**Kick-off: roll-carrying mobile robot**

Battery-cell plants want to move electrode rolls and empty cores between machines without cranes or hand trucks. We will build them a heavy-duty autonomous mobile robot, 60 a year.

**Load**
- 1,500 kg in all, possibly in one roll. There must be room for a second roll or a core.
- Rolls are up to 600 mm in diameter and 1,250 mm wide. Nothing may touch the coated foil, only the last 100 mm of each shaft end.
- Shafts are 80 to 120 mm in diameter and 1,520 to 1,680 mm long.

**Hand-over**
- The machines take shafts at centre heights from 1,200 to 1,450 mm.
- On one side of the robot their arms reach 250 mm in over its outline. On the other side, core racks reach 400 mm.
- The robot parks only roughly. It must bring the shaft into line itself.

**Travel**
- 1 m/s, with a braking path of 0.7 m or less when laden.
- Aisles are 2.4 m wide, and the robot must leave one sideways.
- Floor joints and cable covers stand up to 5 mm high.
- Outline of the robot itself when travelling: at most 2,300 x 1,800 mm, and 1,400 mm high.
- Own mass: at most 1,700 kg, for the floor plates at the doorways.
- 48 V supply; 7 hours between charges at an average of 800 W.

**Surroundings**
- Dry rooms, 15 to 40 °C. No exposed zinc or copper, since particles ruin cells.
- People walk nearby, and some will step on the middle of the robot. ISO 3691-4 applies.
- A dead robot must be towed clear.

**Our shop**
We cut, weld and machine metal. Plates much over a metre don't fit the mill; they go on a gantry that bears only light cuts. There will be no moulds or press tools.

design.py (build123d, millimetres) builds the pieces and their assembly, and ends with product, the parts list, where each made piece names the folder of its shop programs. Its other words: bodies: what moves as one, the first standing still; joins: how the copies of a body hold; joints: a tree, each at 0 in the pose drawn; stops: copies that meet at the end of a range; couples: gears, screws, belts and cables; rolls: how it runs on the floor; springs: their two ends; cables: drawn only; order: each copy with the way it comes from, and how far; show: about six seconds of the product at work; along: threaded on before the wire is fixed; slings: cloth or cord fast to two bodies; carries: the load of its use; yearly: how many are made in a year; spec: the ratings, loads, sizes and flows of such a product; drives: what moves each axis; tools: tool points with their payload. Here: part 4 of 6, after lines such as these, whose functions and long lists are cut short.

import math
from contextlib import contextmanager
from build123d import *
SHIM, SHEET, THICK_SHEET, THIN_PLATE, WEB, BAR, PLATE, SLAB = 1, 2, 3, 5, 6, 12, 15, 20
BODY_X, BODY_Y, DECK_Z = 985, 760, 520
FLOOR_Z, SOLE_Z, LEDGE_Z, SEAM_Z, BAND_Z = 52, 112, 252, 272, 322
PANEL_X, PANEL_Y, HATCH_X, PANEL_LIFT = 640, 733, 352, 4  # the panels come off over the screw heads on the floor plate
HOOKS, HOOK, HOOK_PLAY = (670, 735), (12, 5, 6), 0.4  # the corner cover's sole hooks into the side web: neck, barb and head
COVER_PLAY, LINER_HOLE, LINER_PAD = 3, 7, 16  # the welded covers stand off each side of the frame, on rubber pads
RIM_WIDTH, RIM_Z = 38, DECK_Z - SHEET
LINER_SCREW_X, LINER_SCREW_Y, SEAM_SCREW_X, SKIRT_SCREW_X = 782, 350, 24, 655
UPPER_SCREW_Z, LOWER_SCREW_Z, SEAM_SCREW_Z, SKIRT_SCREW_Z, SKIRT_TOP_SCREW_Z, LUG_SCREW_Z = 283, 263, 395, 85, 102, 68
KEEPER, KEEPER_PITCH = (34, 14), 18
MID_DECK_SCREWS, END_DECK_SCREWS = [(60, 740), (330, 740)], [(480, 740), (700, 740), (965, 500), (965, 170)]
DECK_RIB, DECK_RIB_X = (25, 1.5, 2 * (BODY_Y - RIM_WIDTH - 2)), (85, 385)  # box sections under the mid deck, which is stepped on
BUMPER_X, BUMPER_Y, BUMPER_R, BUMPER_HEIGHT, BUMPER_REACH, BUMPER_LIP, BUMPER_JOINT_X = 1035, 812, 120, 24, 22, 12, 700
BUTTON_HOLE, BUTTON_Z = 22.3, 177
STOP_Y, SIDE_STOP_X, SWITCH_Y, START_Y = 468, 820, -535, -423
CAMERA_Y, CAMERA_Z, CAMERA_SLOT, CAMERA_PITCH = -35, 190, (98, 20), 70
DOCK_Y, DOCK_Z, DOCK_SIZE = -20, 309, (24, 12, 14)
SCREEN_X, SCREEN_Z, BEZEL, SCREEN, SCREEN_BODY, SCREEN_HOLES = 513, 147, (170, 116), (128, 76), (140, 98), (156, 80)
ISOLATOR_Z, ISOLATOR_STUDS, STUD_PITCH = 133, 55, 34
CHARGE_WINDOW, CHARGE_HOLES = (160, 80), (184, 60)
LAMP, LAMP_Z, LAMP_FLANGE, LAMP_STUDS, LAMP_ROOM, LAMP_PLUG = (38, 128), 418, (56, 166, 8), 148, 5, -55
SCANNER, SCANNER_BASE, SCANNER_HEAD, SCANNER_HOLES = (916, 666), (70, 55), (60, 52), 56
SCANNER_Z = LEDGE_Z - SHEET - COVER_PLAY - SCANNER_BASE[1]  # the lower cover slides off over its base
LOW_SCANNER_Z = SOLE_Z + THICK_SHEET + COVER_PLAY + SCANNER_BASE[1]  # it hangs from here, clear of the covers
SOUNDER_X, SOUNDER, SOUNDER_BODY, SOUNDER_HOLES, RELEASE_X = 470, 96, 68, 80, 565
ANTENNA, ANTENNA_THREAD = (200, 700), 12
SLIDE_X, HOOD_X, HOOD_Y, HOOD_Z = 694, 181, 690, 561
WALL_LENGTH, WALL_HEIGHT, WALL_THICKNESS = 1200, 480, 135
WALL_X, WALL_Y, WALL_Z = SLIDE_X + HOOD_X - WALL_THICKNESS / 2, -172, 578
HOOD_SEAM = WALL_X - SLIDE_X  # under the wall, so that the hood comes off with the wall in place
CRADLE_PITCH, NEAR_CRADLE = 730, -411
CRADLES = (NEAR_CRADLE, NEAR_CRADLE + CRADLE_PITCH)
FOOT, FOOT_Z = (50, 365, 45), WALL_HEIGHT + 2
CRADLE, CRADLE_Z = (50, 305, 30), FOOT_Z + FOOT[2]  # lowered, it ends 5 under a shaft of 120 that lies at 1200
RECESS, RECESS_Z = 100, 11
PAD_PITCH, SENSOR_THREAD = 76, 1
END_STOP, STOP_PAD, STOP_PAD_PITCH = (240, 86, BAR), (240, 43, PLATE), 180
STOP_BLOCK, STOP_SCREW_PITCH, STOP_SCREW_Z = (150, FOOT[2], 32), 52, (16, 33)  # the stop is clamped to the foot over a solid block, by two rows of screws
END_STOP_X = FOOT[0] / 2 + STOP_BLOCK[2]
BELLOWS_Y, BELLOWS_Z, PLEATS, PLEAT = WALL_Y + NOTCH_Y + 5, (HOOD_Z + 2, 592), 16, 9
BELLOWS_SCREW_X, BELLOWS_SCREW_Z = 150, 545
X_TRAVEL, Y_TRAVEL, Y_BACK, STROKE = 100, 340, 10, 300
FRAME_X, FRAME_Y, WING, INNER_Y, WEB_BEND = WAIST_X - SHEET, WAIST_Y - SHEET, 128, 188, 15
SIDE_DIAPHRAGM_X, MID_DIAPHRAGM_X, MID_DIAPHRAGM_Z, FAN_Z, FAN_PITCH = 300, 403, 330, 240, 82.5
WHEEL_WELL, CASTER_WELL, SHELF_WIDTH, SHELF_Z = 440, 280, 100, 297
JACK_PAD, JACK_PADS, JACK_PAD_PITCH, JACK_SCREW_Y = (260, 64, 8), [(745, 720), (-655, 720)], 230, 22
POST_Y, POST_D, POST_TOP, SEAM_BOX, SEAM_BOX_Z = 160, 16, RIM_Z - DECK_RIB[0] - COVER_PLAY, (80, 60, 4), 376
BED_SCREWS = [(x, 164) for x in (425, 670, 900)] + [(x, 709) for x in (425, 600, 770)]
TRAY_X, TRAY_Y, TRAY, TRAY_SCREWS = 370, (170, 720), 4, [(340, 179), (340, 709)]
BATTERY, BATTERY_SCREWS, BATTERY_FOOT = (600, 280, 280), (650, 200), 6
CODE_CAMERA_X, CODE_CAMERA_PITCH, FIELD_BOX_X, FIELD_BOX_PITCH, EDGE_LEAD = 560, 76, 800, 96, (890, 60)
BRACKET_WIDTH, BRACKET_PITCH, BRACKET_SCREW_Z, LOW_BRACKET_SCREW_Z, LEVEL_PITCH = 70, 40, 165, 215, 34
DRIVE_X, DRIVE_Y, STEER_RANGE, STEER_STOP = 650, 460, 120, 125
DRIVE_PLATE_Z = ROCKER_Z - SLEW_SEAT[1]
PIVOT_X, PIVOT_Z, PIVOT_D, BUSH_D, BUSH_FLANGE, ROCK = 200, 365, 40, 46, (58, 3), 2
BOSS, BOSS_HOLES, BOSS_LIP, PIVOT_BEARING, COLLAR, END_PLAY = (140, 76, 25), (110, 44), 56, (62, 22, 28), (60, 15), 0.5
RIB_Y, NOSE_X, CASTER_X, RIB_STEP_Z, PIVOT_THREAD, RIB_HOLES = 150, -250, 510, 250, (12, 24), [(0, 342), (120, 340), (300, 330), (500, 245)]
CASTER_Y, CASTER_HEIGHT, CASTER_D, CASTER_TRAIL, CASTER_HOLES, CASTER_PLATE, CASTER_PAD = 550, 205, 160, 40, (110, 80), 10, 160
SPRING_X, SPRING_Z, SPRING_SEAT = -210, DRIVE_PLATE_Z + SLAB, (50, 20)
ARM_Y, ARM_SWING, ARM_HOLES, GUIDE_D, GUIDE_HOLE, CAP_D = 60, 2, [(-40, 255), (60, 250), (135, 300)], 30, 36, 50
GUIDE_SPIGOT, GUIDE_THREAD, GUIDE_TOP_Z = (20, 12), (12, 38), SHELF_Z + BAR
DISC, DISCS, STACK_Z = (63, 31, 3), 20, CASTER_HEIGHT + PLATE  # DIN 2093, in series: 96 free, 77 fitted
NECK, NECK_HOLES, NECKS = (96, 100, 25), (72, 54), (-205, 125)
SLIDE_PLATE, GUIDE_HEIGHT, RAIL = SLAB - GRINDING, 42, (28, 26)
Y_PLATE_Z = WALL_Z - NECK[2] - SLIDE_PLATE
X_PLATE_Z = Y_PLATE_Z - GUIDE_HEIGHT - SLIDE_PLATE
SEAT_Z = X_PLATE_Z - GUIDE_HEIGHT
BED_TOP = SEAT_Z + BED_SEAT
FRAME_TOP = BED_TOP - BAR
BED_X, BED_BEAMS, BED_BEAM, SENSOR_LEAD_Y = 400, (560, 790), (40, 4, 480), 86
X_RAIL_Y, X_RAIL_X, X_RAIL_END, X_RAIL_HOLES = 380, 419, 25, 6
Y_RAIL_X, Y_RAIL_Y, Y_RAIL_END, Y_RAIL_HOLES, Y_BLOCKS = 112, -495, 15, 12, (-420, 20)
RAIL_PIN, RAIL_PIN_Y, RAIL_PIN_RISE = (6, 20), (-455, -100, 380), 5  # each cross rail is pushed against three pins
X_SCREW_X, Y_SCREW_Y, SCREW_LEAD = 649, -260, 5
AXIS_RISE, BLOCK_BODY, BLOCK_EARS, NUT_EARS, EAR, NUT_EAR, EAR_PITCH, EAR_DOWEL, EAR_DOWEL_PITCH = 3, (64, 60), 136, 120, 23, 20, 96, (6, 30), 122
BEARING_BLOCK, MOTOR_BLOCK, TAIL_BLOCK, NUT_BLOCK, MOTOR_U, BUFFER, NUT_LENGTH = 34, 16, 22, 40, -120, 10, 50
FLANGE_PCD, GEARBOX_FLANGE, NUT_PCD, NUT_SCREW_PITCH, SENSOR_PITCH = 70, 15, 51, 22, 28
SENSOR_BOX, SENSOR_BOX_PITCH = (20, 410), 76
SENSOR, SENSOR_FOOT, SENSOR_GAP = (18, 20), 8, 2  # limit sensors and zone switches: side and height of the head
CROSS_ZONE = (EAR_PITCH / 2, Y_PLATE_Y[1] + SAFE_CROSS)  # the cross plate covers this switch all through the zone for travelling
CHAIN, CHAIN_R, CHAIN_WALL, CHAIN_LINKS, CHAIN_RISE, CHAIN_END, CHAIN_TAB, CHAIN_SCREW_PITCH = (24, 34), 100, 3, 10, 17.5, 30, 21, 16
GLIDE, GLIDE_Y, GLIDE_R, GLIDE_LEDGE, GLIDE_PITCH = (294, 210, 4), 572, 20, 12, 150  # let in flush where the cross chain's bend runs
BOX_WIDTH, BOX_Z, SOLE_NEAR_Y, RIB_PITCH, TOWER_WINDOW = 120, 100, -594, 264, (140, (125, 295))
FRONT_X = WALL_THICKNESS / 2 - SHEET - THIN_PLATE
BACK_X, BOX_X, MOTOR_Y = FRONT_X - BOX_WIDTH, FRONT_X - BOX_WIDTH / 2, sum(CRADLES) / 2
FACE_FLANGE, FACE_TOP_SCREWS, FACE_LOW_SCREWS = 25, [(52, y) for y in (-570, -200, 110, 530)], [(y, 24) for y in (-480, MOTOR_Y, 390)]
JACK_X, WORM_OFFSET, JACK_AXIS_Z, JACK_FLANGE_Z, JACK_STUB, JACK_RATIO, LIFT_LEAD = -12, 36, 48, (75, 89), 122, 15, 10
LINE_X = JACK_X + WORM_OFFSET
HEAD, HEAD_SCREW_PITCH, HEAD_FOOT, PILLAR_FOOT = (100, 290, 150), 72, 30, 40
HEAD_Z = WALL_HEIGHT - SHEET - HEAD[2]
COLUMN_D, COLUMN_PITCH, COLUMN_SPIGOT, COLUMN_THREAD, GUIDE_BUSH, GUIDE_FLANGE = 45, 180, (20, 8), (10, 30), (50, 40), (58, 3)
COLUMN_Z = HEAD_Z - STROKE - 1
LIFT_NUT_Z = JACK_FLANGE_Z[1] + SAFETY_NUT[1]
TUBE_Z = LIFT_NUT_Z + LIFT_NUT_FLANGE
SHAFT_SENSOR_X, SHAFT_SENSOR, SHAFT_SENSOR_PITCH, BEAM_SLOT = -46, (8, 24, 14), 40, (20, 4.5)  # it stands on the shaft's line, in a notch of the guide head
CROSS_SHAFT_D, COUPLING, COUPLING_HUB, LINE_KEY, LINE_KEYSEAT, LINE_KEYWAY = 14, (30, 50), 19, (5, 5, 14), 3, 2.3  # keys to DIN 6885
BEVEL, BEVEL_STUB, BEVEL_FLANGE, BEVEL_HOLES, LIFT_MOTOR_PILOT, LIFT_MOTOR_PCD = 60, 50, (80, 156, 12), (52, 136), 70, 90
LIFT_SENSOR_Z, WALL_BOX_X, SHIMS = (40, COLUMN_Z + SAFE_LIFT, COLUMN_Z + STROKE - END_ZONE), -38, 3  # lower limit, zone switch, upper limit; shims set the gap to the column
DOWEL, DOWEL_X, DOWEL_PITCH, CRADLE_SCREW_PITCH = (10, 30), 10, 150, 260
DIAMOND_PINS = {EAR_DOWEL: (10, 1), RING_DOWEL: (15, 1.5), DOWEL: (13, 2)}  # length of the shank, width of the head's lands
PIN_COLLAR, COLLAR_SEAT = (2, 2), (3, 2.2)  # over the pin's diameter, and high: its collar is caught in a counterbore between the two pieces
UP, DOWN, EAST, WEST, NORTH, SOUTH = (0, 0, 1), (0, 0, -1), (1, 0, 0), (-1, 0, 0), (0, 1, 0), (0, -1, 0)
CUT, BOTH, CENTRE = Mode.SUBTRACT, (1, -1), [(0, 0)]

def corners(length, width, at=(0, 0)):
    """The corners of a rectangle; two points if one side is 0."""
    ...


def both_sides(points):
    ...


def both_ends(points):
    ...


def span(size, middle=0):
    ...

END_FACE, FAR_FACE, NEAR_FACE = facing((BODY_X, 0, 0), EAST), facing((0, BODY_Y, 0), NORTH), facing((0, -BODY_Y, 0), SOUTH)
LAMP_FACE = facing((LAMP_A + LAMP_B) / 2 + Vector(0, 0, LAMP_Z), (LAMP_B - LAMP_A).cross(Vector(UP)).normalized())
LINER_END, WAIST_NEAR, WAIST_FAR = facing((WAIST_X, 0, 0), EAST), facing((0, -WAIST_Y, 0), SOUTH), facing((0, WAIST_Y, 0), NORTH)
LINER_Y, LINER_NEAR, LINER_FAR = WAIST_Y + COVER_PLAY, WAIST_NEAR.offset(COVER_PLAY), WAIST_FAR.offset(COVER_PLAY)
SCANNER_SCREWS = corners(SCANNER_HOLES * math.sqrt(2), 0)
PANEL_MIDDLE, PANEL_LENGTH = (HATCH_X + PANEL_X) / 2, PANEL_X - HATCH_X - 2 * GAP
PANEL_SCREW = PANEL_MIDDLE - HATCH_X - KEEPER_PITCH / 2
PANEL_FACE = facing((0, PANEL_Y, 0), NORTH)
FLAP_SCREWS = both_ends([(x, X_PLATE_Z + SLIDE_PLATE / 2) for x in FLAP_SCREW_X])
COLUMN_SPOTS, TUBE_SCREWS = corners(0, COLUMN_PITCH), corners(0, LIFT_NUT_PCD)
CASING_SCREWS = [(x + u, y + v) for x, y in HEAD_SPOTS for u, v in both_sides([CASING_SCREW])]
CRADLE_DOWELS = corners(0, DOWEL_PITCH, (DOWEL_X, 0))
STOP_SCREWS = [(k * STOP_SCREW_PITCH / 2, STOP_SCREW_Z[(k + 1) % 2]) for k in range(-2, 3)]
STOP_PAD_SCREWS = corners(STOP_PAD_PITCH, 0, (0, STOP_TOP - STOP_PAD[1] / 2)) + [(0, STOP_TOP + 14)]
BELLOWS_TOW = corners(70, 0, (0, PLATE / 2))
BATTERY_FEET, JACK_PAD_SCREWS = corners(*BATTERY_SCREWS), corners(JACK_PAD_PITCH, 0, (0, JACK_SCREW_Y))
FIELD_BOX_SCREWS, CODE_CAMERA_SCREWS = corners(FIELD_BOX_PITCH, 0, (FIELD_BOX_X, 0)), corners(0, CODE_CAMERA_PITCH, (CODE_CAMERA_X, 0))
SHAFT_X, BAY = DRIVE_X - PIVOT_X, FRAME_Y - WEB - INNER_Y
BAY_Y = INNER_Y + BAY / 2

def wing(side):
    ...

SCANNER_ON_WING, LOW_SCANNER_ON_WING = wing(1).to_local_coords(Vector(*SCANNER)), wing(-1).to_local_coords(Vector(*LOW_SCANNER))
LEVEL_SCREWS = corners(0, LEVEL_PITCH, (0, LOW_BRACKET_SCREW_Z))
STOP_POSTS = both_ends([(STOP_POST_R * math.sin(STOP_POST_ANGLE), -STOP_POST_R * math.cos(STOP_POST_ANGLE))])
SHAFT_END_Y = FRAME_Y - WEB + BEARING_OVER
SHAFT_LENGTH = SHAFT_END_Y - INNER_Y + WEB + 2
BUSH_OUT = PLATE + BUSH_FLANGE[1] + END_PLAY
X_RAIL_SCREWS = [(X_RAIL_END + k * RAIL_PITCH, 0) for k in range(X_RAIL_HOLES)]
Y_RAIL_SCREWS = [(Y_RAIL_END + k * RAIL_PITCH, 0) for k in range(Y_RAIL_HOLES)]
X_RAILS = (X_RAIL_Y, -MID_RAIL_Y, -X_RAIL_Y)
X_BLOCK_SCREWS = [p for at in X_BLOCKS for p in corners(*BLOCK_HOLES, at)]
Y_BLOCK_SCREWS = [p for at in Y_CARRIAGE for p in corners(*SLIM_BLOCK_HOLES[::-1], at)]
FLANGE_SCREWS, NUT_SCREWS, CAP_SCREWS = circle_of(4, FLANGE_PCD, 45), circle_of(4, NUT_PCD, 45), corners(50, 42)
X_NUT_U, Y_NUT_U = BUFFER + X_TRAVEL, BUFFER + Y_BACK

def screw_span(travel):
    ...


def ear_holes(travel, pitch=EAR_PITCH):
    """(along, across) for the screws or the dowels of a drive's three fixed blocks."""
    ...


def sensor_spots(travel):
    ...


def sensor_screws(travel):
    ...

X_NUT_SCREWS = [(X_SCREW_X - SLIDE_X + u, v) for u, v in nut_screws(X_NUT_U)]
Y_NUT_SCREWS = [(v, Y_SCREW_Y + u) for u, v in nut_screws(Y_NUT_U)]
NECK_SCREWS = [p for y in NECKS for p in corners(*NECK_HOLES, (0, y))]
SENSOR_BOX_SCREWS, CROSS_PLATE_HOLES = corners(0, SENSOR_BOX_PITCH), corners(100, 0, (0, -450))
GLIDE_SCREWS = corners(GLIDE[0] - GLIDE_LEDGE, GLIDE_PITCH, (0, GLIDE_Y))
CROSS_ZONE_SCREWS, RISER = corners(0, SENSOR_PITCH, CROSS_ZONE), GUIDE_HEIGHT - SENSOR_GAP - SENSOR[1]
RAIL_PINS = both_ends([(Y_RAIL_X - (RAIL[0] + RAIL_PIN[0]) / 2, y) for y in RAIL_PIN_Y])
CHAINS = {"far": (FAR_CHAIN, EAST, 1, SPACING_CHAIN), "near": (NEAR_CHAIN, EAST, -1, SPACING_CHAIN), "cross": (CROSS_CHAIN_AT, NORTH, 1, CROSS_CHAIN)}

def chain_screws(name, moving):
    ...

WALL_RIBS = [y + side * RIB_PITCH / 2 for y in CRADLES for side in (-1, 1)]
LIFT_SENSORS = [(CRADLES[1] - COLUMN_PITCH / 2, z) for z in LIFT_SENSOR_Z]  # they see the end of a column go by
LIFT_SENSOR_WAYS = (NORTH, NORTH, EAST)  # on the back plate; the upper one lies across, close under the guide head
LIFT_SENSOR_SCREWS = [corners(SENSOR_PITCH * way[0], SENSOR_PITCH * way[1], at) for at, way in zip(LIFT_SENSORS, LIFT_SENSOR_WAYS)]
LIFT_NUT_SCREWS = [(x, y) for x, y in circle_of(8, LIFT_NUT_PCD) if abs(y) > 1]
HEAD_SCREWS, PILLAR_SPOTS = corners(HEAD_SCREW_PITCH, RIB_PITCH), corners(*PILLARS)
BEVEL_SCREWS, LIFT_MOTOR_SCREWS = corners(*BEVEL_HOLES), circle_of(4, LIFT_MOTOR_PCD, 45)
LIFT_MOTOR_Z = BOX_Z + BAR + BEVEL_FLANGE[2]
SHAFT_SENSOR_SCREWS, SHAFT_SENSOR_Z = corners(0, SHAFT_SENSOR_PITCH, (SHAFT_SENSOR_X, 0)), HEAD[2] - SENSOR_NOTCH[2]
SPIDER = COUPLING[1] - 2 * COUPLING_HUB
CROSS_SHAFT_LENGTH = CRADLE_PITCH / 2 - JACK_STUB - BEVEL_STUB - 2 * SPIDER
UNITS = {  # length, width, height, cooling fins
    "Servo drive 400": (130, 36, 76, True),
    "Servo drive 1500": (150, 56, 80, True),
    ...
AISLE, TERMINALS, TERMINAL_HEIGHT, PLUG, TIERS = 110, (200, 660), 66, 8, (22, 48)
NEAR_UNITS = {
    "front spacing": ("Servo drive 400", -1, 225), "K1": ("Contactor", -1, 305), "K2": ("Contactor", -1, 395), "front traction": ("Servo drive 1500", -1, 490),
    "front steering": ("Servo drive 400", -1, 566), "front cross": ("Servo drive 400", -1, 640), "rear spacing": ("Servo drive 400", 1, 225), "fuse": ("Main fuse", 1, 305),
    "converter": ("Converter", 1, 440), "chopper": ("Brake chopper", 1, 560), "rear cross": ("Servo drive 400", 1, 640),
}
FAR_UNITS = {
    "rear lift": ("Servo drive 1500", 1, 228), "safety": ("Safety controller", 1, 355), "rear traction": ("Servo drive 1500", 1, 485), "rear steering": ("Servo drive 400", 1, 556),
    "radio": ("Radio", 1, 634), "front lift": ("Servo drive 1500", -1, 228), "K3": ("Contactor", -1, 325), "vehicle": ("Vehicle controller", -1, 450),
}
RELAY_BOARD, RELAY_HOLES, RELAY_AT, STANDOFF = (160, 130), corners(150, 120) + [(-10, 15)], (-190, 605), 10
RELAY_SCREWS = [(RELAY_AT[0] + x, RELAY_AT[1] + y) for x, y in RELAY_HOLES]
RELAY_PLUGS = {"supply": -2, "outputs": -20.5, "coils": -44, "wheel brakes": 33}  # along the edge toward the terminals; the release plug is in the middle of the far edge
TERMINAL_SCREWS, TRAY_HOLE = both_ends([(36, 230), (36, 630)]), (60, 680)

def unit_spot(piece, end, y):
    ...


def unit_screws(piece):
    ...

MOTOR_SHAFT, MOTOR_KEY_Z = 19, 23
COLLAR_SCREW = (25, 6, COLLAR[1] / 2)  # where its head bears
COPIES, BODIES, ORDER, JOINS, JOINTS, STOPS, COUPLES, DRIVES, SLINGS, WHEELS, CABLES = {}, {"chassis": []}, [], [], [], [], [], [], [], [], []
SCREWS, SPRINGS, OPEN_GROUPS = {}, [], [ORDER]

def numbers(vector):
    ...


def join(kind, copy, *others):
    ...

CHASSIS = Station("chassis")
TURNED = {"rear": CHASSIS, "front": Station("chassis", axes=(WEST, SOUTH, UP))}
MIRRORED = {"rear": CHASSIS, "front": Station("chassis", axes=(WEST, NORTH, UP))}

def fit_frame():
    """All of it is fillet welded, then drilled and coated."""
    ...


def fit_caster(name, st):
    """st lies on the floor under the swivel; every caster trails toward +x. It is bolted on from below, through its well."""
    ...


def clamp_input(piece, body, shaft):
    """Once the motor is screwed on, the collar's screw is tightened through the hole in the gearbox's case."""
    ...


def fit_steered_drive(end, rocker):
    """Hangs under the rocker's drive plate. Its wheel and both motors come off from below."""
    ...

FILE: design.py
def fit_pivot_bosses(end, st):
    for x in (SHAFT_X, -SHAFT_X):
        for y, way in ((FRAME_Y - WEB, SOUTH), (INNER_Y, NORTH)):
            web = st.at((x, y, PIVOT_Z), way)
            with web.aside(f"{end} pivot boss {x} {y}", path=[(0, 0, 40), (0, 150, 0)]):
                web.put("Pivot boss")
                web.put("Pivot bearing", way=DOWN, travel=30)
            web.at((0, 0, -WEB), DOWN).screws(10, 22, corners(*BOSS_HOLES), further=50)


def fit_ribs(beam, piece, half_width, *between):
    """Two ribs on the edges of the plates between them, each with its bush."""
    ribs = [beam.at((0, y, 0), SOUTH).put(piece, way=NORTH, travel=250) for y in (half_width + PLATE, -half_width)]
    for side, rib in zip(BOTH, ribs):
        join("weld", rib, *between)
        join("press", beam.at((PIVOT_X, side * (half_width + PLATE), PIVOT_Z), (0, side, 0)).put("Pivot bush", travel=20), rib)
    return ribs


def fit_pivot_shaft(st, x, inner_rib_y):
    """The outer bearing locates it, and it floats in the inner; the collar sets the end play, whatever the webs' distance."""
    axis = st.at((x, SHAFT_END_Y, PIVOT_Z), SOUTH)
    axis.put("Pivot sleeve", (0, 0, PIVOT_BEARING[2]), NORTH, 120)
    seat = axis.at((0, 0, SHAFT_END_Y - inner_rib_y + BUSH_OUT))
    join("clamp", seat.put("Shaft collar", way=NORTH, travel=120), axis.put("Pivot shaft", way=DOWN, travel=SHAFT_LENGTH + 10))
    axis.put("Pivot cap", (0, 0, -WEB), DOWN, 20)
    axis.at((0, 0, -WEB), DOWN).screws(12, 25, CENTRE)
    seat.at(COLLAR_SCREW, NORTH).screws(6, 16, CENTRE, further=20)


def fit_rocker(end, st, number):
    rocker = st.at((DRIVE_X, DRIVE_Y, 0), UP, WEST).joint(f"{end} rocker", "hinge", (PIVOT_X, 0, PIVOT_Z), NORTH, range=[-ROCK, ROCK], holds_by="load")
    with rocker.aside(f"{end} rocker", path=[(0, 10, 0), (0, 0, 500)]):
        plate = rocker.put("Drive plate", (0, 0, DRIVE_PLATE_Z))
        for x, y in STOP_POSTS:
            join("weld", rocker.put("Steering stop", (x, y, DRIVE_PLATE_Z), DOWN), plate)
        join("weld", rocker.put("Spring seat", (SPRING_X, 0, SPRING_Z)), plate)
        ribs = fit_ribs(rocker, "Rocker rib", RIB_Y, plate, rocker.put("Caster pad", (CASTER_X, 0, CASTER_HEIGHT), DOWN))
        fit_steered_drive(end, rocker)
        fit_caster(f"{end} rocker caster", rocker.at((CASTER_X, DRIVE_Y - CASTER_Y, 0)))
    fit_pivot_shaft(st, SHAFT_X, DRIVE_Y - RIB_Y)
    spring = rocker.put("Rocker spring", (SPRING_X, 0, SPRING_Z), travel=120)
    SPRINGS.append({"copy": spring, "from": [rocker.body, numbers(rocker.point((SPRING_X, 0, SPRING_Z)))], "to": [st.body, numbers(rocker.point((SPRING_X, 0, FRAME_TOP)))]})
    STOPS.append({"joint": rocker.body, "at": -ROCK, "between": [plate, f"Nose stop-{number}"]})
    STOPS.append({"joint": rocker.body, "at": ROCK, "between": [ribs[0], f"Side diaphragm-{2 * number - 1}"]})


def fit_caster_arm(end, st, number):
    frame, shelf = st.at((-DRIVE_X, CASTER_Y, 0)), f"Caster shelf-{number}"
    arm = frame.joint(f"{end} caster arm", "hinge", (PIVOT_X, 0, PIVOT_Z), NORTH, range=[0, ARM_SWING], holds_by="load")
    with arm.aside(arm.body, path=[(0, 0, -20), (135, 0, 0), (0, 0, 400)]):
        pad = arm.put("Arm pad", (0, 0, CASTER_HEIGHT))
        join("weld", pad, arm.put("Spring guide", (0, 0, STACK_Z)))
        ribs = fit_ribs(arm, "Arm rib", ARM_Y, pad)
        spring = arm.put("Disc spring stack", (0, 0, STACK_Z), travel=110)
    fit_pivot_shaft(st, -SHAFT_X, CASTER_Y - ARM_Y)
    cap = arm.put("Pivot cap", (0, 0, GUIDE_TOP_Z))
    arm.screws(12, 40, CENTRE, GUIDE_TOP_Z + WEB)
    fit_caster(f"{end} caster", arm)
    SPRINGS.append({"copy": spring, "from": [arm.body, numbers(arm.point((0, 0, STACK_Z)))], "to": [frame.body, numbers(frame.point((0, 0, SHELF_Z)))]})
    STOPS.append({"joint": arm.body, "at": 0, "between": [cap, shelf]})
    STOPS.append({"joint": arm.body, "at": ARM_SWING, "between": [ribs[0], shelf]})


def fit_running_gear():
    """Each side bay holds one end's rocker and the other end's caster arm."""
    for number, (end, other) in enumerate((("rear", "front"), ("front", "rear")), 1):
        fit_pivot_bosses(end, TURNED[end])
        fit_rocker(end, TURNED[end], number)
        fit_caster_arm(other, TURNED[end], number)


def fit_grommet(face, at, plate):
    join("press", face.put("Grommet", (*at, 0), travel=10), plate)


def fit_bays():
    """The battery lifts out through the mid deck, once the links between the terminal rails are unplugged."""
    CHASSIS.put("Battery", (0, 0, FLOOR_Z), travel=480)
    CHASSIS.screws(6, 12, BATTERY_FEET, FLOOR_Z + BATTERY_FOOT)
    for st in TURNED.values():
        for x, y in JACK_PADS:
            st.put("Jack pad", (x, y, FLOOR_Z - WEB - JACK_PAD[2]), DOWN, 20)
            st.at((x, y, FLOOR_Z)).screws(6, 12, JACK_PAD_SCREWS, kind="Black screw")
        fit_grommet(st.at((0, 0, FLOOR_Z)), EDGE_LEAD, "Floor plate-1")
        for web in (st.at((FRAME_X, DOCK_Y, DOCK_Z), EAST), st.at((0, FRAME_Y, DOCK_Z), NORTH)):
            web.put("Dock sensor", travel=20)
            web.at((0, 0, -WEB), DOWN).put("Sensor nut", path=[(0, 0, 40), (0, -200, 0)])
        st.put("Field box", (FIELD_BOX_X, 0, FLOOR_Z), travel=400)
        st.put("Code camera", (CODE_CAMERA_X, 0, FLOOR_Z), travel=400)
        st.screws(5, 10, FIELD_BOX_SCREWS + CODE_CAMERA_SCREWS, FLOOR_Z + 4)
        fan = st.at((MID_DIAPHRAGM_X + WEB / 2, 0, FAN_Z), EAST)
        fan.put("Fan", way=NORTH, travel=250)
        fan.put("Fan guard", (0, 0, 25), NORTH, 250)
        fan.screws(4, 35, corners(FAN_PITCH, FAN_PITCH), 25 + SHEET)
        st.at((FRAME_X, CAMERA_Y, CAMERA_Z), EAST).put("Depth camera")
        st.at((FRAME_X - WEB, CAMERA_Y, CAMERA_Z), WEST).screws(4, 12, corners(CAMERA_PITCH, 0))
        st.of(wing(1)).at((SCANNER_ON_WING.X, 0, 0), NORTH, WEST).put("Scanner bracket", way=NORTH)
        st.of(wing(1)).screws(6, 12, corners(BRACKET_PITCH, 0, (SCANNER_ON_WING.X, BRACKET_SCREW_Z)), THIN_PLATE)


def fit_screw_drive(name, axis, base, screw_piece, travel, nut_u, socket):
    """axis: z along the ball screw from the bearing block, y up, on the plate base. socket: the way that the motor's plug points."""
    spindle, moving, end = axis.joint(f"{name} screw", "hinge", (0, 0, 0), UP), axis.on(name), screw_span(travel)
    plate = axis.at((0, -AXIS_RISE, 0), NORTH, UP)
    for u in sensor_spots(travel):
        plate.put("Limit sensor", (u, EAR_PITCH / 2, 0))
    plate.screws(4, 16, sensor_screws(travel), SENSOR_FOOT)
    for u, v in ear_holes(travel, EAR_DOWEL_PITCH):
        piece, z = ("Dowel 6x30", -DIAMOND_PINS[EAR_DOWEL][0]) if v > 0 else ("Diamond pin 6x30", 0)
        join("press", plate.put(piece, (u, v, z), travel=20), base)
    with axis.aside(f"{name} drive", NORTH, 80):
        screw = spindle.put(screw_piece, even="x")
        nut = moving.at((0, 0, nut_u + NUT_LENGTH), DOWN, NORTH).put(screw_piece.replace("screw", "nut"), same_step=True)
        moving.put("Nut block", (0, 0, nut_u), DOWN, nut_u + 130, "x")
        moving.screws(6, 20, NUT_SCREWS, nut_u + NUT_LENGTH)
        with axis.aside(f"{name} fixed end", DOWN, 100):
            housing = axis.put("Bearing block", (0, 0, -BEARING_BLOCK), even="x")
            buffers = [axis.put("Buffer")]
            join("glue", housing, buffers[0])
            axis.put("Thrust pair outer", (0, 0, -BEARING_BLOCK), DOWN)
            spindle.put("Thrust pair inner", (0, 0, -BEARING_BLOCK), same_step=True)
            axis.put("Bearing cap", (0, 0, -BEARING_BLOCK - THIN_PLATE), DOWN)
            axis.at((0, 0, -BEARING_BLOCK - THIN_PLATE), DOWN).screws(5, 16, CAP_SCREWS)
        spindle.put("Lock nut", (0, 0, -BEARING_BLOCK - 10), DOWN)
        with axis.aside(f"{name} tail", travel=60):
            housing = axis.put("Tail block", (0, 0, end), even="x")
            buffers.append(axis.put("Buffer", (0, 0, end - BUFFER), DOWN))
            join("glue", housing, buffers[1])
            join("press", housing, axis.put("Tail bearing outer", (0, 0, end + 8)))  # an N7 seat; the screw's end slides in the inner ring
            spindle.put("Tail bearing inner", (0, 0, end + 8), same_step=True)
        coupling = spindle.put("Slide coupling", (0, 0, -102), DOWN)
        with axis.aside(f"{name} motor", DOWN, 60):
            axis.put("Motor block", (0, 0, MOTOR_U), even="x")
            case = axis.at((0, 0, MOTOR_U), UP, socket).put("Slide gearmotor", way=DOWN)
            output = spindle.put("Slide output", (0, 0, MOTOR_U), same_step=True)
            axis.at((0, 0, MOTOR_U - GEARBOX_FLANGE), DOWN).screws(5, 25, FLANGE_SCREWS)
        join("clamp", coupling, screw, output)
    plate.screws(8, 35, ear_holes(travel), EAR)
    COUPLES.append({"follows": spindle.body, "drive": name, "ratio": -360 / SCREW_LEAD, "between": [screw, nut], "unit": True})
    DRIVES.append({"joint": name, "by": [case, output], "rated": 2000, "peak": 6000, "speed": 20, "brake": True})  # as its servo drive limits the current
    STOPS.append({"joint": name, "at": BUFFER - nut_u, "between": [nut, buffers[0]]})
    STOPS.append({"joint": name, "at": BUFFER + travel - nut_u, "between": [nut, buffers[1]]})


def fit_guide(rail, kind, carriage, screws, length, runners):
    """A profile rail along x, screwed down, and its runner blocks slid on from the far end."""
    rail.put(f"{kind} rail")
    rail.screws(8, length, screws, RAIL[1] - 12)
    for x in runners:
        rail.on(carriage).put(f"{kind} runner", (x, 0, 0), EAST, screws[-1][0] - x + 90)


def fit_chain(st, name, z, kind, carriage):
    """st: the middle of the slide, on the body that holds the fixed end."""
    (x, y), way, hand, sizes = CHAINS[name]
    bend = st.at((x, y, z), UP, way)
    bend.put(f"{'Left' if (hand > 0) != st.mirrored else 'Right'} {kind} chain")
    bend.on(carriage).at((CHAIN_END / 2 - sizes[1], hand * (CHAIN_TAB - CHAIN_R), 0), UP, (-hand, 0, 0)).put(f"{kind.capitalize()} chain end", even="x", same_step=True)
    st.screws(5, 16, chain_screws(name, False), z + 6, further=30)


def fit_slides(end):
    st, spacing, cross = TURNED[end], f"{end} spacing", f"{end} cross"
    with st.aside(f"{end} bed", travel=120):
        bed = st.put("Slide bed", (0, 0, FRAME_TOP))
        for x, y in both_sides([(x, BAY_Y - 5) for x in BED_BEAMS]):
            join("weld", bed, st.at((x, y, FRAME_TOP - BED_BEAM[0] / 2), UP, NORTH).put("Bed beam", way=DOWN))
        join("weld", bed, st.put("Spring seat", (DRIVE_X - SPRING_X, DRIVE_Y, FRAME_TOP - BAR), DOWN))
    st.screws(8, 25, both_sides(BED_SCREWS), BED_TOP)  # the bed is shimmed level on the flanges; the shims are left out
    st.joint(spacing, "slide", (SLIDE_X, 0, X_PLATE_Z), EAST, range=[-X_TRAVEL, 0])
    for y in X_RAILS:
        fit_guide(MIRRORED[end].at((X_RAIL_X, y, SEAT_Z)), "Spacing", spacing, X_RAIL_SCREWS, 25, span(2 * Y_RAIL_X, SLIDE_X - X_RAIL_X))
    fit_screw_drive(spacing, st.at((X_SCREW_X, 0, SEAT_Z + AXIS_RISE), EAST), bed, "Spacing screw", X_TRAVEL, X_NUT_U, WEST if end == "rear" else EAST)
    fixed = MIRRORED[end].at((SLIDE_X, 0, 0))
    for name in ("far", "near"):
        fit_chain(fixed, name, BED_TOP, "spacing", spacing)

    slide, top = fixed.on(spacing), X_PLATE_Z + SLIDE_PLATE
    plate = slide.put("Spacing plate", (0, 0, X_PLATE_Z), even="x")
    slide.screws(10, 22, X_BLOCK_SCREWS, top - 11, further=13)
    slide.screws(8, 25, X_NUT_SCREWS, top - 9, further=11)
    slide.screws(5, 25, chain_screws("far", True) + chain_screws("near", True), top)
    slide.put("Sensor box", (*SENSOR_BOX, top))
    slide.at((*SENSOR_BOX, top)).screws(4, 12, SENSOR_BOX_SCREWS, 3)
    slide.put("Glide plate", (0, 0, top - GLIDE[2]), even="x")
    slide.screws(4, 12, GLIDE_SCREWS, top, "Sunk screw")
    zone = slide.at((*CROSS_ZONE, top), UP, NORTH)
    zone.put("Sensor riser")
    zone.put("Zone switch", (0, 0, RISER))
    slide.screws(4, 35, CROSS_ZONE_SCREWS, top + RISER + SENSOR_FOOT)
    for x, y in RAIL_PINS:
        join("press", slide.put("Dowel 6x20", (x, y, top + RAIL_PIN_RISE - RAIL_PIN[1]), travel=20), plate)
    carriage = slide.joint(cross, "slide", (0, WALL_Y, Y_PLATE_Z), NORTH, range=[-Y_BACK, Y_TRAVEL - Y_BACK])
    for side in BOTH:
        fit_guide(slide.at((side * Y_RAIL_X, Y_RAIL_Y, top), UP, NORTH), "Cross", cross, Y_RAIL_SCREWS, 25, [y - Y_RAIL_Y for y in Y_BLOCKS])
    fit_screw_drive(cross, slide.at((0, Y_SCREW_Y, top + AXIS_RISE), NORTH), plate, "Cross screw", Y_TRAVEL, Y_NUT_U, EAST)
    fit_chain(slide, "cross", top, "cross", cross)

    top = Y_PLATE_Z + SLIDE_PLATE
    carriage.put("Cross plate", (0, 0, Y_PLATE_Z), even="x")
    carriage.screws(8, 20, Y_BLOCK_SCREWS, top - 9, further=11)
    carriage.screws(8, 25, Y_NUT_SCREWS, top - 9, further=11)
    carriage.screws(5, 25, chain_screws("cross", True), top)
    return slide


def fit_wall_frame(end):
    wall = MIRRORED[end].at((WALL_X, WALL_Y, WALL_Z)).on(f"{end} cross")
    for y in NECKS:
        wall.put("Neck", (0, y, -NECK[2]))
    with wall.aside(f"{end} wall frame"):
        sole = wall.put("Wall sole", even=PLATE)
        ribs = [wall.at((0, y + SLAB / 2, 0), SOUTH).put("Wall rib", way=NORTH, even=SLAB) for y in WALL_RIBS]
        bar = wall.put("Top bar", (0, 0, BOX_Z), EAST, 130, BAR)
        join("weld", sole, *ribs)
        join("weld", bar, *ribs[1:3])
        for piece, x, way in (("Back plate", BACK_X - THIN_PLATE, DOWN), ("Front plate", FRONT_X, UP)):
            join("weld", wall.at((x, 0, 0), EAST).put(piece, way=way, even=THIN_PLATE), sole, bar, *ribs)
    wall.screws(12, 55, NECK_SCREWS, PLATE, further=100)
    back = wall.at((BACK_X, 0, 0), EAST)
    for at, way, screws, piece in zip(LIFT_SENSORS, LIFT_SENSOR_WAYS, LIFT_SENSOR_SCREWS, ("Limit sensor", "Zone switch", "Limit sensor")):
        pack, above = back.at((*at, 0), UP, way), EAST if way == NORTH else NORTH
        for k in range(SHIMS):
            pack.put("Sensor shim", (0, 0, k * SHIM), above, 320)
        pack.put(piece, (0, 0, SHIMS * SHIM), above, 320)
        back.screws(4, 16, screws, SHIMS * SHIM + SENSOR_FOOT, path=[(0, 0, 30), (0, 320, 0)])
    box = wall.at((WALL_BOX_X, MOTOR_Y, BOX_Z + BAR))
    box.put("Sensor box")
    box.screws(4, 12, SENSOR_BOX_SCREWS, 3)
    return wall


def fit_line_key(line, z, shaft):
    join("press", line.put("Line key", (0, 0, z), EAST, 10), shaft)  # tight in a P9 seat; drawn size on size

def fit_lift_unit(name, unit, line, side):
    """Built and run on the bench; it is set down on its tower, and pushed onto its coupling. Gives its lifting body, and nut, screw and worm."""
    lift, spindle = unit.joint(name, "slide", (0, 0, LIFT_NUT_Z), UP, range=[0, STROKE]), unit.joint(f"{name} screw", "hinge", (0, 0, 0), UP)
    stub, (low, top) = unit.on(line).at((WORM_OFFSET, 0, JACK_AXIS_Z), (0, side, 0), UP), JACK_FLANGE_Z
    with unit.aside(f"{name} unit", path=[(0, -side * (COUPLING_HUB + 1), 0), (0, 0, WALL_HEIGHT)]):
        nut, safety = lift.put("Lift nut", (0, 0, LIFT_NUT_Z)), lift.put("Safety nut", (0, 0, top), same_step=True)
        lift.put("Push tube", (0, 0, TUBE_Z))
        lift.at((0, 0, top + 9), DOWN).screws(8, 40, LIFT_NUT_SCREWS, further=11)  # with the nut wound up its screw
        jack = unit.put("Jack", way=DOWN, travel=400)
        worm, screw = stub.put("Jack input", same_step=True), spindle.put("Jack screw", same_step=True)
        fit_line_key(stub, JACK_STUB - COUPLING_HUB / 2, worm)
        for x, y in PILLAR_SPOTS:
            unit.put("Jack pillar", (x, y, top), (0, y, 0))
        unit.at((0, 0, low), DOWN).screws(8, 30, PILLAR_SPOTS)
        with unit.aside(f"{name} head", travel=HEAD[2] + 10):
            head = unit.put("Guide head", (0, 0, HEAD_Z))
            for x, y in COLUMN_SPOTS:
                for z, way in ((HEAD_Z, DOWN), (HEAD_Z + HEAD[2], UP)):
                    join("press", unit.at((x, y, z), way).put("Guide bush"), head)
            unit.put("Shaft sensor", (SHAFT_SENSOR_X, 0, HEAD_Z + SHAFT_SENSOR_Z))  # it looks up past the cradle at the lowest line of the shaft
            unit.screws(3, 8, SHAFT_SENSOR_SCREWS, HEAD_Z + SHAFT_SENSOR_Z + 3)
        unit.screws(8, 60, PILLAR_SPOTS, HEAD_Z + PILLAR_FOOT, further=HEAD[2] - PILLAR_FOOT)
    unit.screws(10, 50, HEAD_SCREWS, HEAD_Z + HEAD_FOOT, further=HEAD[2] - HEAD_FOOT)
    for x, y in COLUMN_SPOTS:
        lift.put("Lift column", (x, y, COLUMN_Z), travel=WALL_HEIGHT)
    STOPS.extend({"joint": name, "at": at, "between": [safety, stop]} for at, stop in ((0, jack), (STROKE, head)))
    return lift, nut, screw, worm


def fit_lift(end, wall):
    """Every hub from the motor's brake to the ball nuts is keyed. Gives the two lifting bodies."""
    name, middle = f"{end} lift", wall.at((LINE_X, MOTOR_Y, 0))
    shaft, rotor = middle.joint(f"{name} shaft", "hinge", (0, 0, JACK_AXIS_Z), NORTH), middle.joint(f"{name} rotor", "hinge", (0, 0, LIFT_MOTOR_Z), UP)
    lines = [shaft.at((0, 0, JACK_AXIS_Z), (0, -side, 0), UP) for side in BOTH]
    motor = middle.at((0, 0, LIFT_MOTOR_Z), DOWN, WEST)
    with middle.aside(f"{name} drive", travel=120):
        middle.put("Bevel gearbox")
        output, hollow = lines[0].put("Bevel output", same_step=True), motor.on(rotor.body).put("Bevel input", same_step=True)
        for line in lines:
            fit_line_key(line, BEVEL_STUB - COUPLING_HUB / 2, output)
        with motor.aside(f"{name} motor", DOWN):
            stator, spindle = motor.put("Lift motor", even="x"), motor.on(rotor.body).put("Lift shaft", same_step=True)
            join("press", motor.on(rotor.body).put("Key", (MOTOR_SHAFT / 2 - 0.5, 0, MOTOR_KEY_Z), EAST), spindle)  # tight in a P9 seat; drawn size on size
        motor.at((0, 0, -10), DOWN).screws(6, 20, LIFT_MOTOR_SCREWS)
        clamp_input("Bevel input", rotor.body, spindle)
    middle.screws(8, 25, BEVEL_SCREWS, LIFT_MOTOR_Z)
    COUPLES.append({"follows": rotor.body, "drive": shaft.body, "ratio": 1, "between": [hollow, output], "unit": True})
    # 2.39 N m through 15:1 and a lead of 10 is 22.5 kN, of which the bevel gearbox, the worms and the screws pass 55 %
    DRIVES.append({"joint": name, "by": [stator, spindle], "rated": 12000, "peak": 30000, "speed": 30, "brake": True})

    lifts, start = [], BEVEL_STUB + SPIDER
    for joint, y, side, line in zip((name, f"{end} far lift"), CRADLES, BOTH, lines):
        with line.aside(f"{joint} cross shaft", travel=CRADLE_PITCH / 2 + RIB_PITCH / 2):  # a coupling at each end takes up the frame's errors
            cross_shaft = line.put("Cross shaft", (0, 0, start))
            for z in span(CROSS_SHAFT_LENGTH - COUPLING_HUB, start + CROSS_SHAFT_LENGTH / 2):
                fit_line_key(line, z, cross_shaft)
            couplings = [line.put("Shaft coupling", (0, 0, z), way, 30) for z, way in ((BEVEL_STUB - COUPLING_HUB, DOWN), (start + CROSS_SHAFT_LENGTH - COUPLING_HUB, UP))]
        lift, nut, screw, worm = fit_lift_unit(joint, wall.at((JACK_X, y, 0)), shaft.body, side)
        join("clamp", couplings[0], cross_shaft, output)
        join("clamp", couplings[1], cross_shaft, worm)
        train = [(joint, nut, 1), (f"{joint} screw", screw, -360 / LIFT_LEAD), (shaft.body, worm, -360 / LIFT_LEAD * JACK_RATIO)][::side]
        for (drive, driver, a), (follows, follower, b) in zip(train, train[1:]):
            COUPLES.append({"follows": follows, "drive": drive, "ratio": b / a, "between": [follower, driver], "unit": True})
        lifts.append(lift)
    return lifts


def fit_panels():
    top = FRAME_TOP + TRAY
    for piece, units, side in (("Power panel", NEAR_UNITS, -1), ("Control panel", FAR_UNITS, 1)):
        with CHASSIS.aside(piece.lower(), travel=120):
            CHASSIS.put(piece, (0, 0, FRAME_TOP))
            rail = CHASSIS.at((0, 0, top), UP, (side, 0, 0))
            rail.put("Terminal rail")
            rail.screws(4, 8, TERMINAL_SCREWS, 3)
            for unit, end, y in units.values():
                st = CHASSIS.at((*unit_spot(unit, end, side * y), top), UP, (end, 0, 0))
                st.put(unit)
                st.screws(4, 8, unit_screws(unit), 3)
            if side > 0:
                for x, y in RELAY_SCREWS:
                    CHASSIS.put("Board spacer", (x, y, top))
                CHASSIS.at((0, 0, FRAME_TOP), DOWN).screws(3, 8, [(x, -y) for x, y in RELAY_SCREWS])
                CHASSIS.put("Relay board", (*RELAY_AT, top + STANDOFF))
                CHASSIS.screws(3, 6, RELAY_SCREWS, top + STANDOFF + 1.6)
        CHASSIS.screws(6, 12, both_ends([(x, side * y) for x, y in TRAY_SCREWS]), top)


def fit_cradle(lift):
    """A foot, a low block with a grooved pad and an end stop, on the columns and the tube of a lifting unit."""
    top, post = FOOT_Z + FOOT[2], lift.at((-JACK_X, 0, FOOT_Z))
    lift.put("Tube cap", (0, 0, FOOT_Z - SHEET))
    foot = post.put("Cradle foot")
    lift.screws(COLUMN_THREAD[0], 50, COLUMN_SPOTS, top - 11, further=13)
    lift.screws(8, 55, TUBE_SCREWS, top - 9, further=11)
    cradle = post.at((0, 0, FOOT[2]))
    join("press", cradle.put("Dowel 10x30", (*CRADLE_DOWELS[0], -DOWEL[1] / 2), travel=20), foot)  # m6 in H7; drawn size on size
    join("press", cradle.put("Diamond pin 10x30", (*CRADLE_DOWELS[1], -COLLAR_SEAT[1]), travel=20), foot)
    cradle.put("Cradle")
    cradle.screws(12, 40, corners(0, CRADLE_SCREW_PITCH), CRADLE[2] - 13)
    cradle.put("Cradle pad", (0, 0, RECESS_Z), travel=80)
    cradle.screws(5, 12, corners(0, PAD_PITCH), RECESS_Z + 4)
    stop = post.at((END_STOP_X, 0, 0), EAST)
    stop.put("Stop block", (0, 0, -STOP_BLOCK[2]), even="x")
    stop.put("End stop", even="x")
    stop.screws(10, 60, STOP_SCREWS, END_STOP[2], "Sunk screw")
    stop.put("Stop pad", (0, 0, -STOP_PAD[2]), NORTH, 100, "x")
    stop.screws(5, 25, STOP_PAD_SCREWS, END_STOP[2], "Sunk screw")


def fit_casing(end, wall):
    wrap, face = ("Front casing wrap", "Front outer face") if wall.mirrored else ("Casing wrap", "Outer face")
    with wall.aside(f"{end} casing", travel=WALL_HEIGHT + 20):
        join("weld", wall.put(wrap, even="x"), wall.at((-WALL_THICKNESS / 2, 0, 0), EAST).put("Inner face", way=DOWN, even=SHEET))
    with wall.aside(f"{end} outer face", EAST):
        cover = wall.put(face, even="x")
        for x, y in FACE_TOP_SCREWS:
            join("press", wall.at((x, y, WALL_HEIGHT - 2 * SHEET), DOWN).put("Clinch nut M5", travel=10), cover)
    wall.screws(5, 10, CASING_SCREWS + FACE_TOP_SCREWS, WALL_HEIGHT, "Black screw")
    wall.at((WALL_THICKNESS / 2, 0, 0), EAST).screws(4, 8, FACE_LOW_SCREWS, kind="Black screw")


def fit_hood(piece, slide, side):
    """Each half slides in under the wall from its own side."""
    with slide.aside(piece.lower(), path=[(0, 0, 12), (side * 200, 0, 0), (0, 0, 120)]):
        hood = slide.put(piece, even="x")
        join("press", slide.at((side * BELLOWS_SCREW_X, HOOD_Y - SHEET, BELLOWS_SCREW_Z), SOUTH).put("Clinch nut M5", travel=10), hood)
    for end in BOTH:
        slide.at((0, end * HOOD_Y, 0), (0, end, 0)).screws(5, 12, [(-end * x, z) for x, z in FLAP_SCREWS if side * (x - HOOD_SEAM) > 0], kind="Black screw")


def fit_bellows(slide, wall):
    tow = wall.at((0, BELLOWS_Y - WALL_Y, 0), SOUTH)
    tow_plate = tow.put("Bellows tow plate", way=DOWN, even=THICK_SHEET)
    tow.at((0, 0, 0), DOWN, EAST).screws(5, 12, [(x, -y) for x, y in BELLOWS_TOW], kind="Black screw")
    bellows = slide.put("Bellows", (0, BELLOWS_Y, 0), NORTH, 420, even="x")
    fixed = slide.at((0, HOOD_Y, 0), NORTH)
    join("glue", bellows, tow_plate, fixed.put("Bellows end", even="x"))
    fixed.screws(5, 8, both_ends([(BELLOWS_SCREW_X, BELLOWS_SCREW_Z)]), SHEET, "Black screw")
    SLINGS.append([bellows, slide.body, wall.body])  # it folds from 390 to 60, and bears no pull


def fit_button(face, at, *heads):
    """A 22 mm panel device from outside, and its contact block from inside; its ring nut is drawn as part of the block"""
    for head in heads:
        face.put(head, (*at, 0))
    face.put("Contact block", (*at, -SHEET), DOWN, 160)


def fit_low_scanner(end, st):
    face = st.of(wing(-1)).at((LOW_SCANNER_ON_WING.X, 0, 0), UP, EAST)
    bracket = face.at((0, 0, 0), NORTH, WEST)
    with face.aside(f"{end} low scanner", travel=200):
        bracket.put("Low scanner bracket")
        scanner = bracket.at((0, LOW_SCANNER_ON_WING.Z, LOW_SCANNER_Z), DOWN, EAST)
        scanner.put("Scanner")
        scanner.screws(4, 30, corners(SCANNER_HOLES, SCANNER_HOLES)[1:3], SCANNER_BASE[1] - 30, further=40)
    face.screws(6, 12, corners(BRACKET_PITCH, 0, (0, LOW_BRACKET_SCREW_Z)), THIN_PLATE)
    face.screws(6, 10, LEVEL_SCREWS, 10, "Set screw")


def fit_lower_cover(end, st):
    """Three screws hold it, and it slides off by itself; that bares both scanners, the buttons' blocks and the way to the field box.
    The corner beside the low scanner is a cover of its own, on two hooks and a screw. Neither cover touches a scanner."""
    st.put("Tow skirt" if end == "rear" else "End skirt", way=EAST, travel=420)
    st.of(LINER_END).screws(5, 10, both_ends([(LINER_SCREW_Y, SKIRT_TOP_SCREW_Z)]), kind="Cover screw")
    skirt_screws = [(SKIRT_SCREW_X, SKIRT_SCREW_Z), (LINER_SCREW_X, SKIRT_TOP_SCREW_Z)]
    st.of(WAIST_FAR).screws(5, 10, [(-x, z) for x, z in skirt_screws], kind="Cover screw")
    st.of(WAIST_NEAR).put("Side skirt", (0, 0, -SHEET), travel=20)
    st.of(WAIST_NEAR).screws(5, 10, skirt_screws, kind="Cover screw")
    st.at((*SCANNER, SCANNER_Z), UP, (1, 1, 0)).put("Scanner", path=[(0, 0, 12), (100, 0, 0)])
    st.at((*SCANNER, SCANNER_Z)).screws(4, 30, SCANNER_SCREWS, SCANNER_BASE[1] - 30, further=40)
    fit_low_scanner(end, st)
    with st.aside(f"{end} corner cover", path=[(HOOK[1] + HOOK_PLAY, 0, 0), (0, -200, 0)]):
        band = st.put("Corner band")
        sole, ledge = st.put("Corner sole", (0, 0, SOLE_Z), DOWN), st.put("Corner ledge", (0, 0, LEDGE_Z - SHEET))
        join("weld", band, sole, ledge)
        liner = st.at((0, SHEET - LINER_Y, 0), SOUTH).put("Corner liner")
        join("weld", ledge, liner)
        fit_liner_pads(st, liner, -1, LOWER_SCREW_Z, [LINER_SCREW_X])
        fit_button(st.of(NEAR_FACE), (SIDE_STOP_X, BUTTON_Z), "Stop guard", "Stop button")
    with st.aside(f"{end} lower cover", EAST, 420):
        band = st.put("Tow band" if end == "rear" else "Lower band")
        sole, ledge = st.put("Cover sole", (0, 0, SOLE_Z), DOWN), st.put("Ledge", (0, 0, LEDGE_Z - SHEET))
        join("weld", band, sole, ledge)
        liners = st.at((FRAME_X, 0, 0), EAST).put("Lower liner"), st.at((0, LINER_Y, 0), SOUTH).put("Lower side liner", way=NORTH)
        join("weld", ledge, *liners)
        fit_liner_pads(st, liners[1], 1, LOWER_SCREW_Z, [LINER_SCREW_X])
        fit_button(st.of(END_FACE), (STOP_Y, BUTTON_Z), "Stop guard", "Stop button")
        fit_button(st.of(END_FACE), (SWITCH_Y, BUTTON_Z), "Mode switch")
        fit_button(st.of(END_FACE), (START_Y, BUTTON_Z), "Start button")
    fit_liner_screws(st, LOWER_SCREW_Z, [LINER_SCREW_X])


def fit_liner_pads(st, liner, side, z, along):
    for x in along:
        join("glue", liner, st.of(LINER_FAR if side > 0 else LINER_NEAR).put("Liner pad", (-side * x, z, -SHEET - COVER_PLAY), DOWN, 20))


def fit_liner_screws(st, z, along):
    st.of(LINER_END).screws(5, 10, both_ends([(LINER_SCREW_Y, z)]), kind="Cover screw")
    st.of(LINER_NEAR).screws(5, 12, [(x, z) for x in along], kind="Cover screw")
    st.of(LINER_FAR).screws(5, 12, [(-x, z) for x in along], kind="Cover screw")


def fit_side_covers(end, st):
    """The far side from the rear station, the near side from the front station."""
    face, inside = st.of(PANEL_FACE), st.at((0, PANEL_Y - SHEET, 0), SOUTH)
    st.put("Left panel", (-PANEL_MIDDLE, 0, 0), NORTH)
    if end == "front":
        with st.aside("screen panel", NORTH):
            st.put("Screen panel", (PANEL_MIDDLE, 0, 0), NORTH)
            join("glue", face.put("Touchscreen", (-SCREEN_X, SCREEN_Z, 0)), face.put("Screen glass", (-SCREEN_X, SCREEN_Z, 0)))
            inside.screws(4, 8, corners(*SCREEN_HOLES, (SCREEN_X, SCREEN_Z)), kind="Cover screw")
        with st.aside("switch hatch", NORTH, 120):
            st.put("Switch hatch", way=NORTH)
            face.put("Isolator knob", (0, ISOLATOR_Z, 0))
            face.put("Isolator", (0, ISOLATOR_Z, -SHEET), DOWN)
    else:
        with st.aside("side panel", NORTH):
            st.put("Side panel", (PANEL_MIDDLE, 0, 0), NORTH)
            face.put("Sounder", (-SOUNDER_X, SCREEN_Z, 0))
            inside.screws(4, 8, corners(SOUNDER_HOLES, SOUNDER_HOLES, (SOUNDER_X, SCREEN_Z)), kind="Cover screw")
            fit_button(face, (-RELEASE_X, SCREEN_Z), "Release socket")
        with st.aside("charge hatch", NORTH, 120):
            st.put("Charge hatch", way=NORTH)
            face.put("Charge plate", (0, ISOLATOR_Z, 0))
            inside.screws(5, 10, corners(*CHARGE_HOLES, (0, ISOLATOR_Z)), kind="Cover screw")
    for plane, z in ((WAIST_FAR, LOWER_SCREW_Z), (PANEL_FACE, LUG_SCREW_Z)):
        for x in (HATCH_X, -HATCH_X):
            st.of(plane).put("Hatch keeper", (x, z, 0))
            st.of(plane).screws(5, 12, corners(KEEPER_PITCH, 0, (x, z)), SHEET, "Black screw")
    st.of(WAIST_FAR).screws(5, 10, both_ends([(PANEL_MIDDLE + PANEL_SCREW, LOWER_SCREW_Z)]), kind="Cover screw")


def fit_upper_cover(end, st):
    with st.aside(f"{end} upper cover", EAST, BODY_X + 60):
        band = st.put("Upper band")
        soffit, rim = st.put("Soffit", (0, 0, BAND_Z), DOWN), st.put("Cover rim", (0, 0, RIM_Z - THIN_PLATE))
        join("weld", band, soffit, rim)
        liners = st.put("Upper liner", way=DOWN), st.at((0, LINER_Y, 0), SOUTH).put("Upper side liner", way=SOUTH)
        join("weld", soffit, *liners)
        for liner, side in zip(liners, (-1, 1)):
            fit_liner_pads(st, liner, side, UPPER_SCREW_Z, [SEAM_SCREW_X, LINER_SCREW_X])
        lamp = st.of(LAMP_FACE).at((0, 0, 0), DOWN, EAST)
        for x, y in corners(0, LAMP_STUDS):
            join("press", lamp.put("Clinch stud M3x16", (x, y, 0), DOWN, 20), band)
        st.of(LAMP_FACE).put("Lamp lens", (0, 0, -SHEET), DOWN, 30)
        back = SHEET + LAMP_FLANGE[2] + 1.6
        st.of(LAMP_FACE).put("Lamp board", (0, 0, -back), DOWN, 30)
        for x, y in corners(0, LAMP_STUDS):
            lamp.put("Nut M3", (x, y, back), travel=10)
        st.put("End deck", (0, 0, RIM_Z))
        st.screws(5, 8, both_sides(END_DECK_SCREWS), DECK_Z, "Black screw")
    fit_liner_screws(st, UPPER_SCREW_Z, [SEAM_SCREW_X, LINER_SCREW_X])
    st.of(NEAR_FACE).screws(4, 8, [(SEAM_SCREW_X, SEAM_SCREW_Z)], kind="Cover screw")
    st.of(FAR_FACE).screws(4, 8, [(-SEAM_SCREW_X, SEAM_SCREW_Z)], kind="Cover screw")


def fit_covers():
    for end, st in TURNED.items():
        fit_lower_cover(end, st)
    for end, st in TURNED.items():
        fit_side_covers(end, st)
    for end, st in TURNED.items():
        fit_upper_cover(end, st)
    with CHASSIS.aside("mid deck"):
        deck = CHASSIS.put("Mid deck", (0, 0, RIM_Z))
        for x in (end * u for u in DECK_RIB_X for end in BOTH):
            rib = CHASSIS.at((x, 0, RIM_Z - DECK_RIB[0] / 2), UP, NORTH).put("Deck rib", way=DOWN)
            join("weld", deck, rib)
            join("glue", rib, *[CHASSIS.put("Liner pad", (x, side * POST_Y, POST_TOP), DOWN, 20) for side in BOTH])  # these lie on the posts
        CHASSIS.put("Antenna", (*ANTENNA, DECK_Z), travel=20)
        CHASSIS.at((*ANTENNA, RIM_Z), DOWN).put("Antenna nut", travel=20)
    CHASSIS.screws(5, 8, both_ends(both_sides(MID_DECK_SCREWS)), DECK_Z, "Black screw")
    for st in TURNED.values():
        join("clamp", st.put("Side bumper", (0, BUMPER_Y - BUMPER_REACH, FLOOR_Z - WEB / 2), NORTH), "Floor plate-1")
        join("clamp", st.put("End bumper", (0, 0, FLOOR_Z - WEB / 2), EAST, 340), "Floor plate-1")


fit_frame()
fit_running_gear()
fit_bays()
fit_panels()
for end_name in TURNED:
    slide_station = fit_slides(end_name)
    wall_station = fit_wall_frame(end_name)
    lift_stations = fit_lift(end_name, wall_station)
    fit_hood(f"{end_name.capitalize()} hood", slide_station, -1)
    fit_hood(f"{end_name.capitalize()} hood side", slide_station, 1)
    fit_bellows(slide_station, wall_station)
    fit_casing(end_name, wall_station)
    for lift_station in lift_stations:
        fit_cradle(lift_station)
fit_covers()


# ---------------------------------------------------------------- cables

# Plugs, ties and the edge trim in the frame's windows are left out, and the covers' leads are drawn without the 500 to spare that lies coiled behind them
HEAVY, BRANCH, SMALL_BRANCH, TRUNK, BUS, LEAD = 12, 10, 8, 9, 5, 3  # 35 mm2; a pair of 6 mm2; a pair of 2.5 mm2; 24 V and signals
LIFT_CABLE, SLIDE_CABLE, CHAIN_BUS = 13, 11, 6  # chain grade, for bends of 7.5 diameters: four cores of 2.5 or 1.5 mm2 with brake and encoder pairs; 24 V and CAN
RED, BLUE, ORANGE, SIGNAL, CHAIN_GRADE = (f"{colour} rubber" for colour in ("red", "blue", "orange", "grey", "black"))
BEND = 3.4  # in diameters, where a cable lies still
POWER_Z, SIGNAL_Z = (FRAME_TOP + TRAY + tier for tier in TIERS)
RELAY_PLUG_Z = FRAME_TOP + TRAY + STANDOFF + 6
RAIL_SIDE, CAVITY_X, BATTERY_TOP, CHAIN_LANES = 30, FRAME_X + 30, FLOOR_Z + BATTERY[2], (CHAIN_RISE + 5, CHAIN_RISE - 8)


def cable(d, finish, *legs):
    """Each leg is a station and the corners on its body; the corners are rounded, with the radius that a fourth number gives."""
    nodes = [(st.body, st.point(p[:3]), (*p, BEND * d)[3]) for st, *points in legs for p in points]
    ways = [(b[1] - a[1]).normalized() for a, b in zip(nodes, nodes[1:])]
    through = [(*nodes[0][:2], ways[0])]
    for (body, p, radius), before, after in zip(nodes[1:], ways, ways[1:]):
        back = radius * math.tan(math.radians(before.get_angle(after)) / 2)
        ends = [(body, p - before * back, before), (body, p + after * back, after)] if back > 0.1 else [(body, p, after)]
        through += [end for end in ends if (end[1] - through[-1][1]).length > 0.1]
    through.append((*nodes[-1][:2], ways[-1]))
    CABLES.append({"d": d, "finish": finish, "through": [[body, numbers(p), numbers(way)] for body, p, way in through]})


def outlet(name):
    """The station of a unit's outer plug on its panel; +x leads away from it."""
    side = -1 if name in NEAR_UNITS else 1
    piece, end, y = {**NEAR_UNITS, **FAR_UNITS}[name]
    return CHASSIS.at((end * (AISLE + UNITS[piece][0] + PLUG), side * y, POWER_Z), UP, (end, 0, 0)), (0, 0, 0), (30, 0, 0)


def wire_panels():
    supply = {"Contactor": HEAVY, "Main fuse": HEAVY, "Servo drive 1500": BRANCH, "Brake chopper": BRANCH}
    for units, side in ((NEAR_UNITS, -1), (FAR_UNITS, 1)):
        for piece, end, y in units.values():
            for d, finish, z in ((supply.get(piece, SMALL_BRANCH), RED, POWER_Z), (SMALL_BRANCH if piece == "Converter" else BUS, SIGNAL, SIGNAL_Z)):
                cable(d, finish, (CHASSIS, (end * RAIL_SIDE, side * y, z), (end * (AISLE - PLUG), side * y, z)))
    for y in (RELAY_AT[1] + v for v in RELAY_PLUGS.values()):
        cable(BUS, SIGNAL, (CHASSIS, (-RAIL_SIDE, y, RELAY_PLUG_Z), (RELAY_AT[0] + RELAY_BOARD[0] / 2, y, RELAY_PLUG_Z)))
    for d, finish, x, z in ((HEAVY, RED, 0, POWER_Z), (HEAVY, RED, 10, (POWER_Z + SIGNAL_Z) / 2), (HEAVY, BLUE, 20, POWER_Z), (TRUNK, SIGNAL, 0, SIGNAL_Z), (BUS, ORANGE, -10, SIGNAL_Z)):
        cable(d, finish, (CHASSIS, (x, -TERMINALS[0], z), (x, TERMINALS[0], z)))
    cable(HEAVY, RED, outlet("K1")[:2] + ((45, 0, 0),), outlet("K2")[:1] + ((45, 0, 0), (0, 0, 0)))
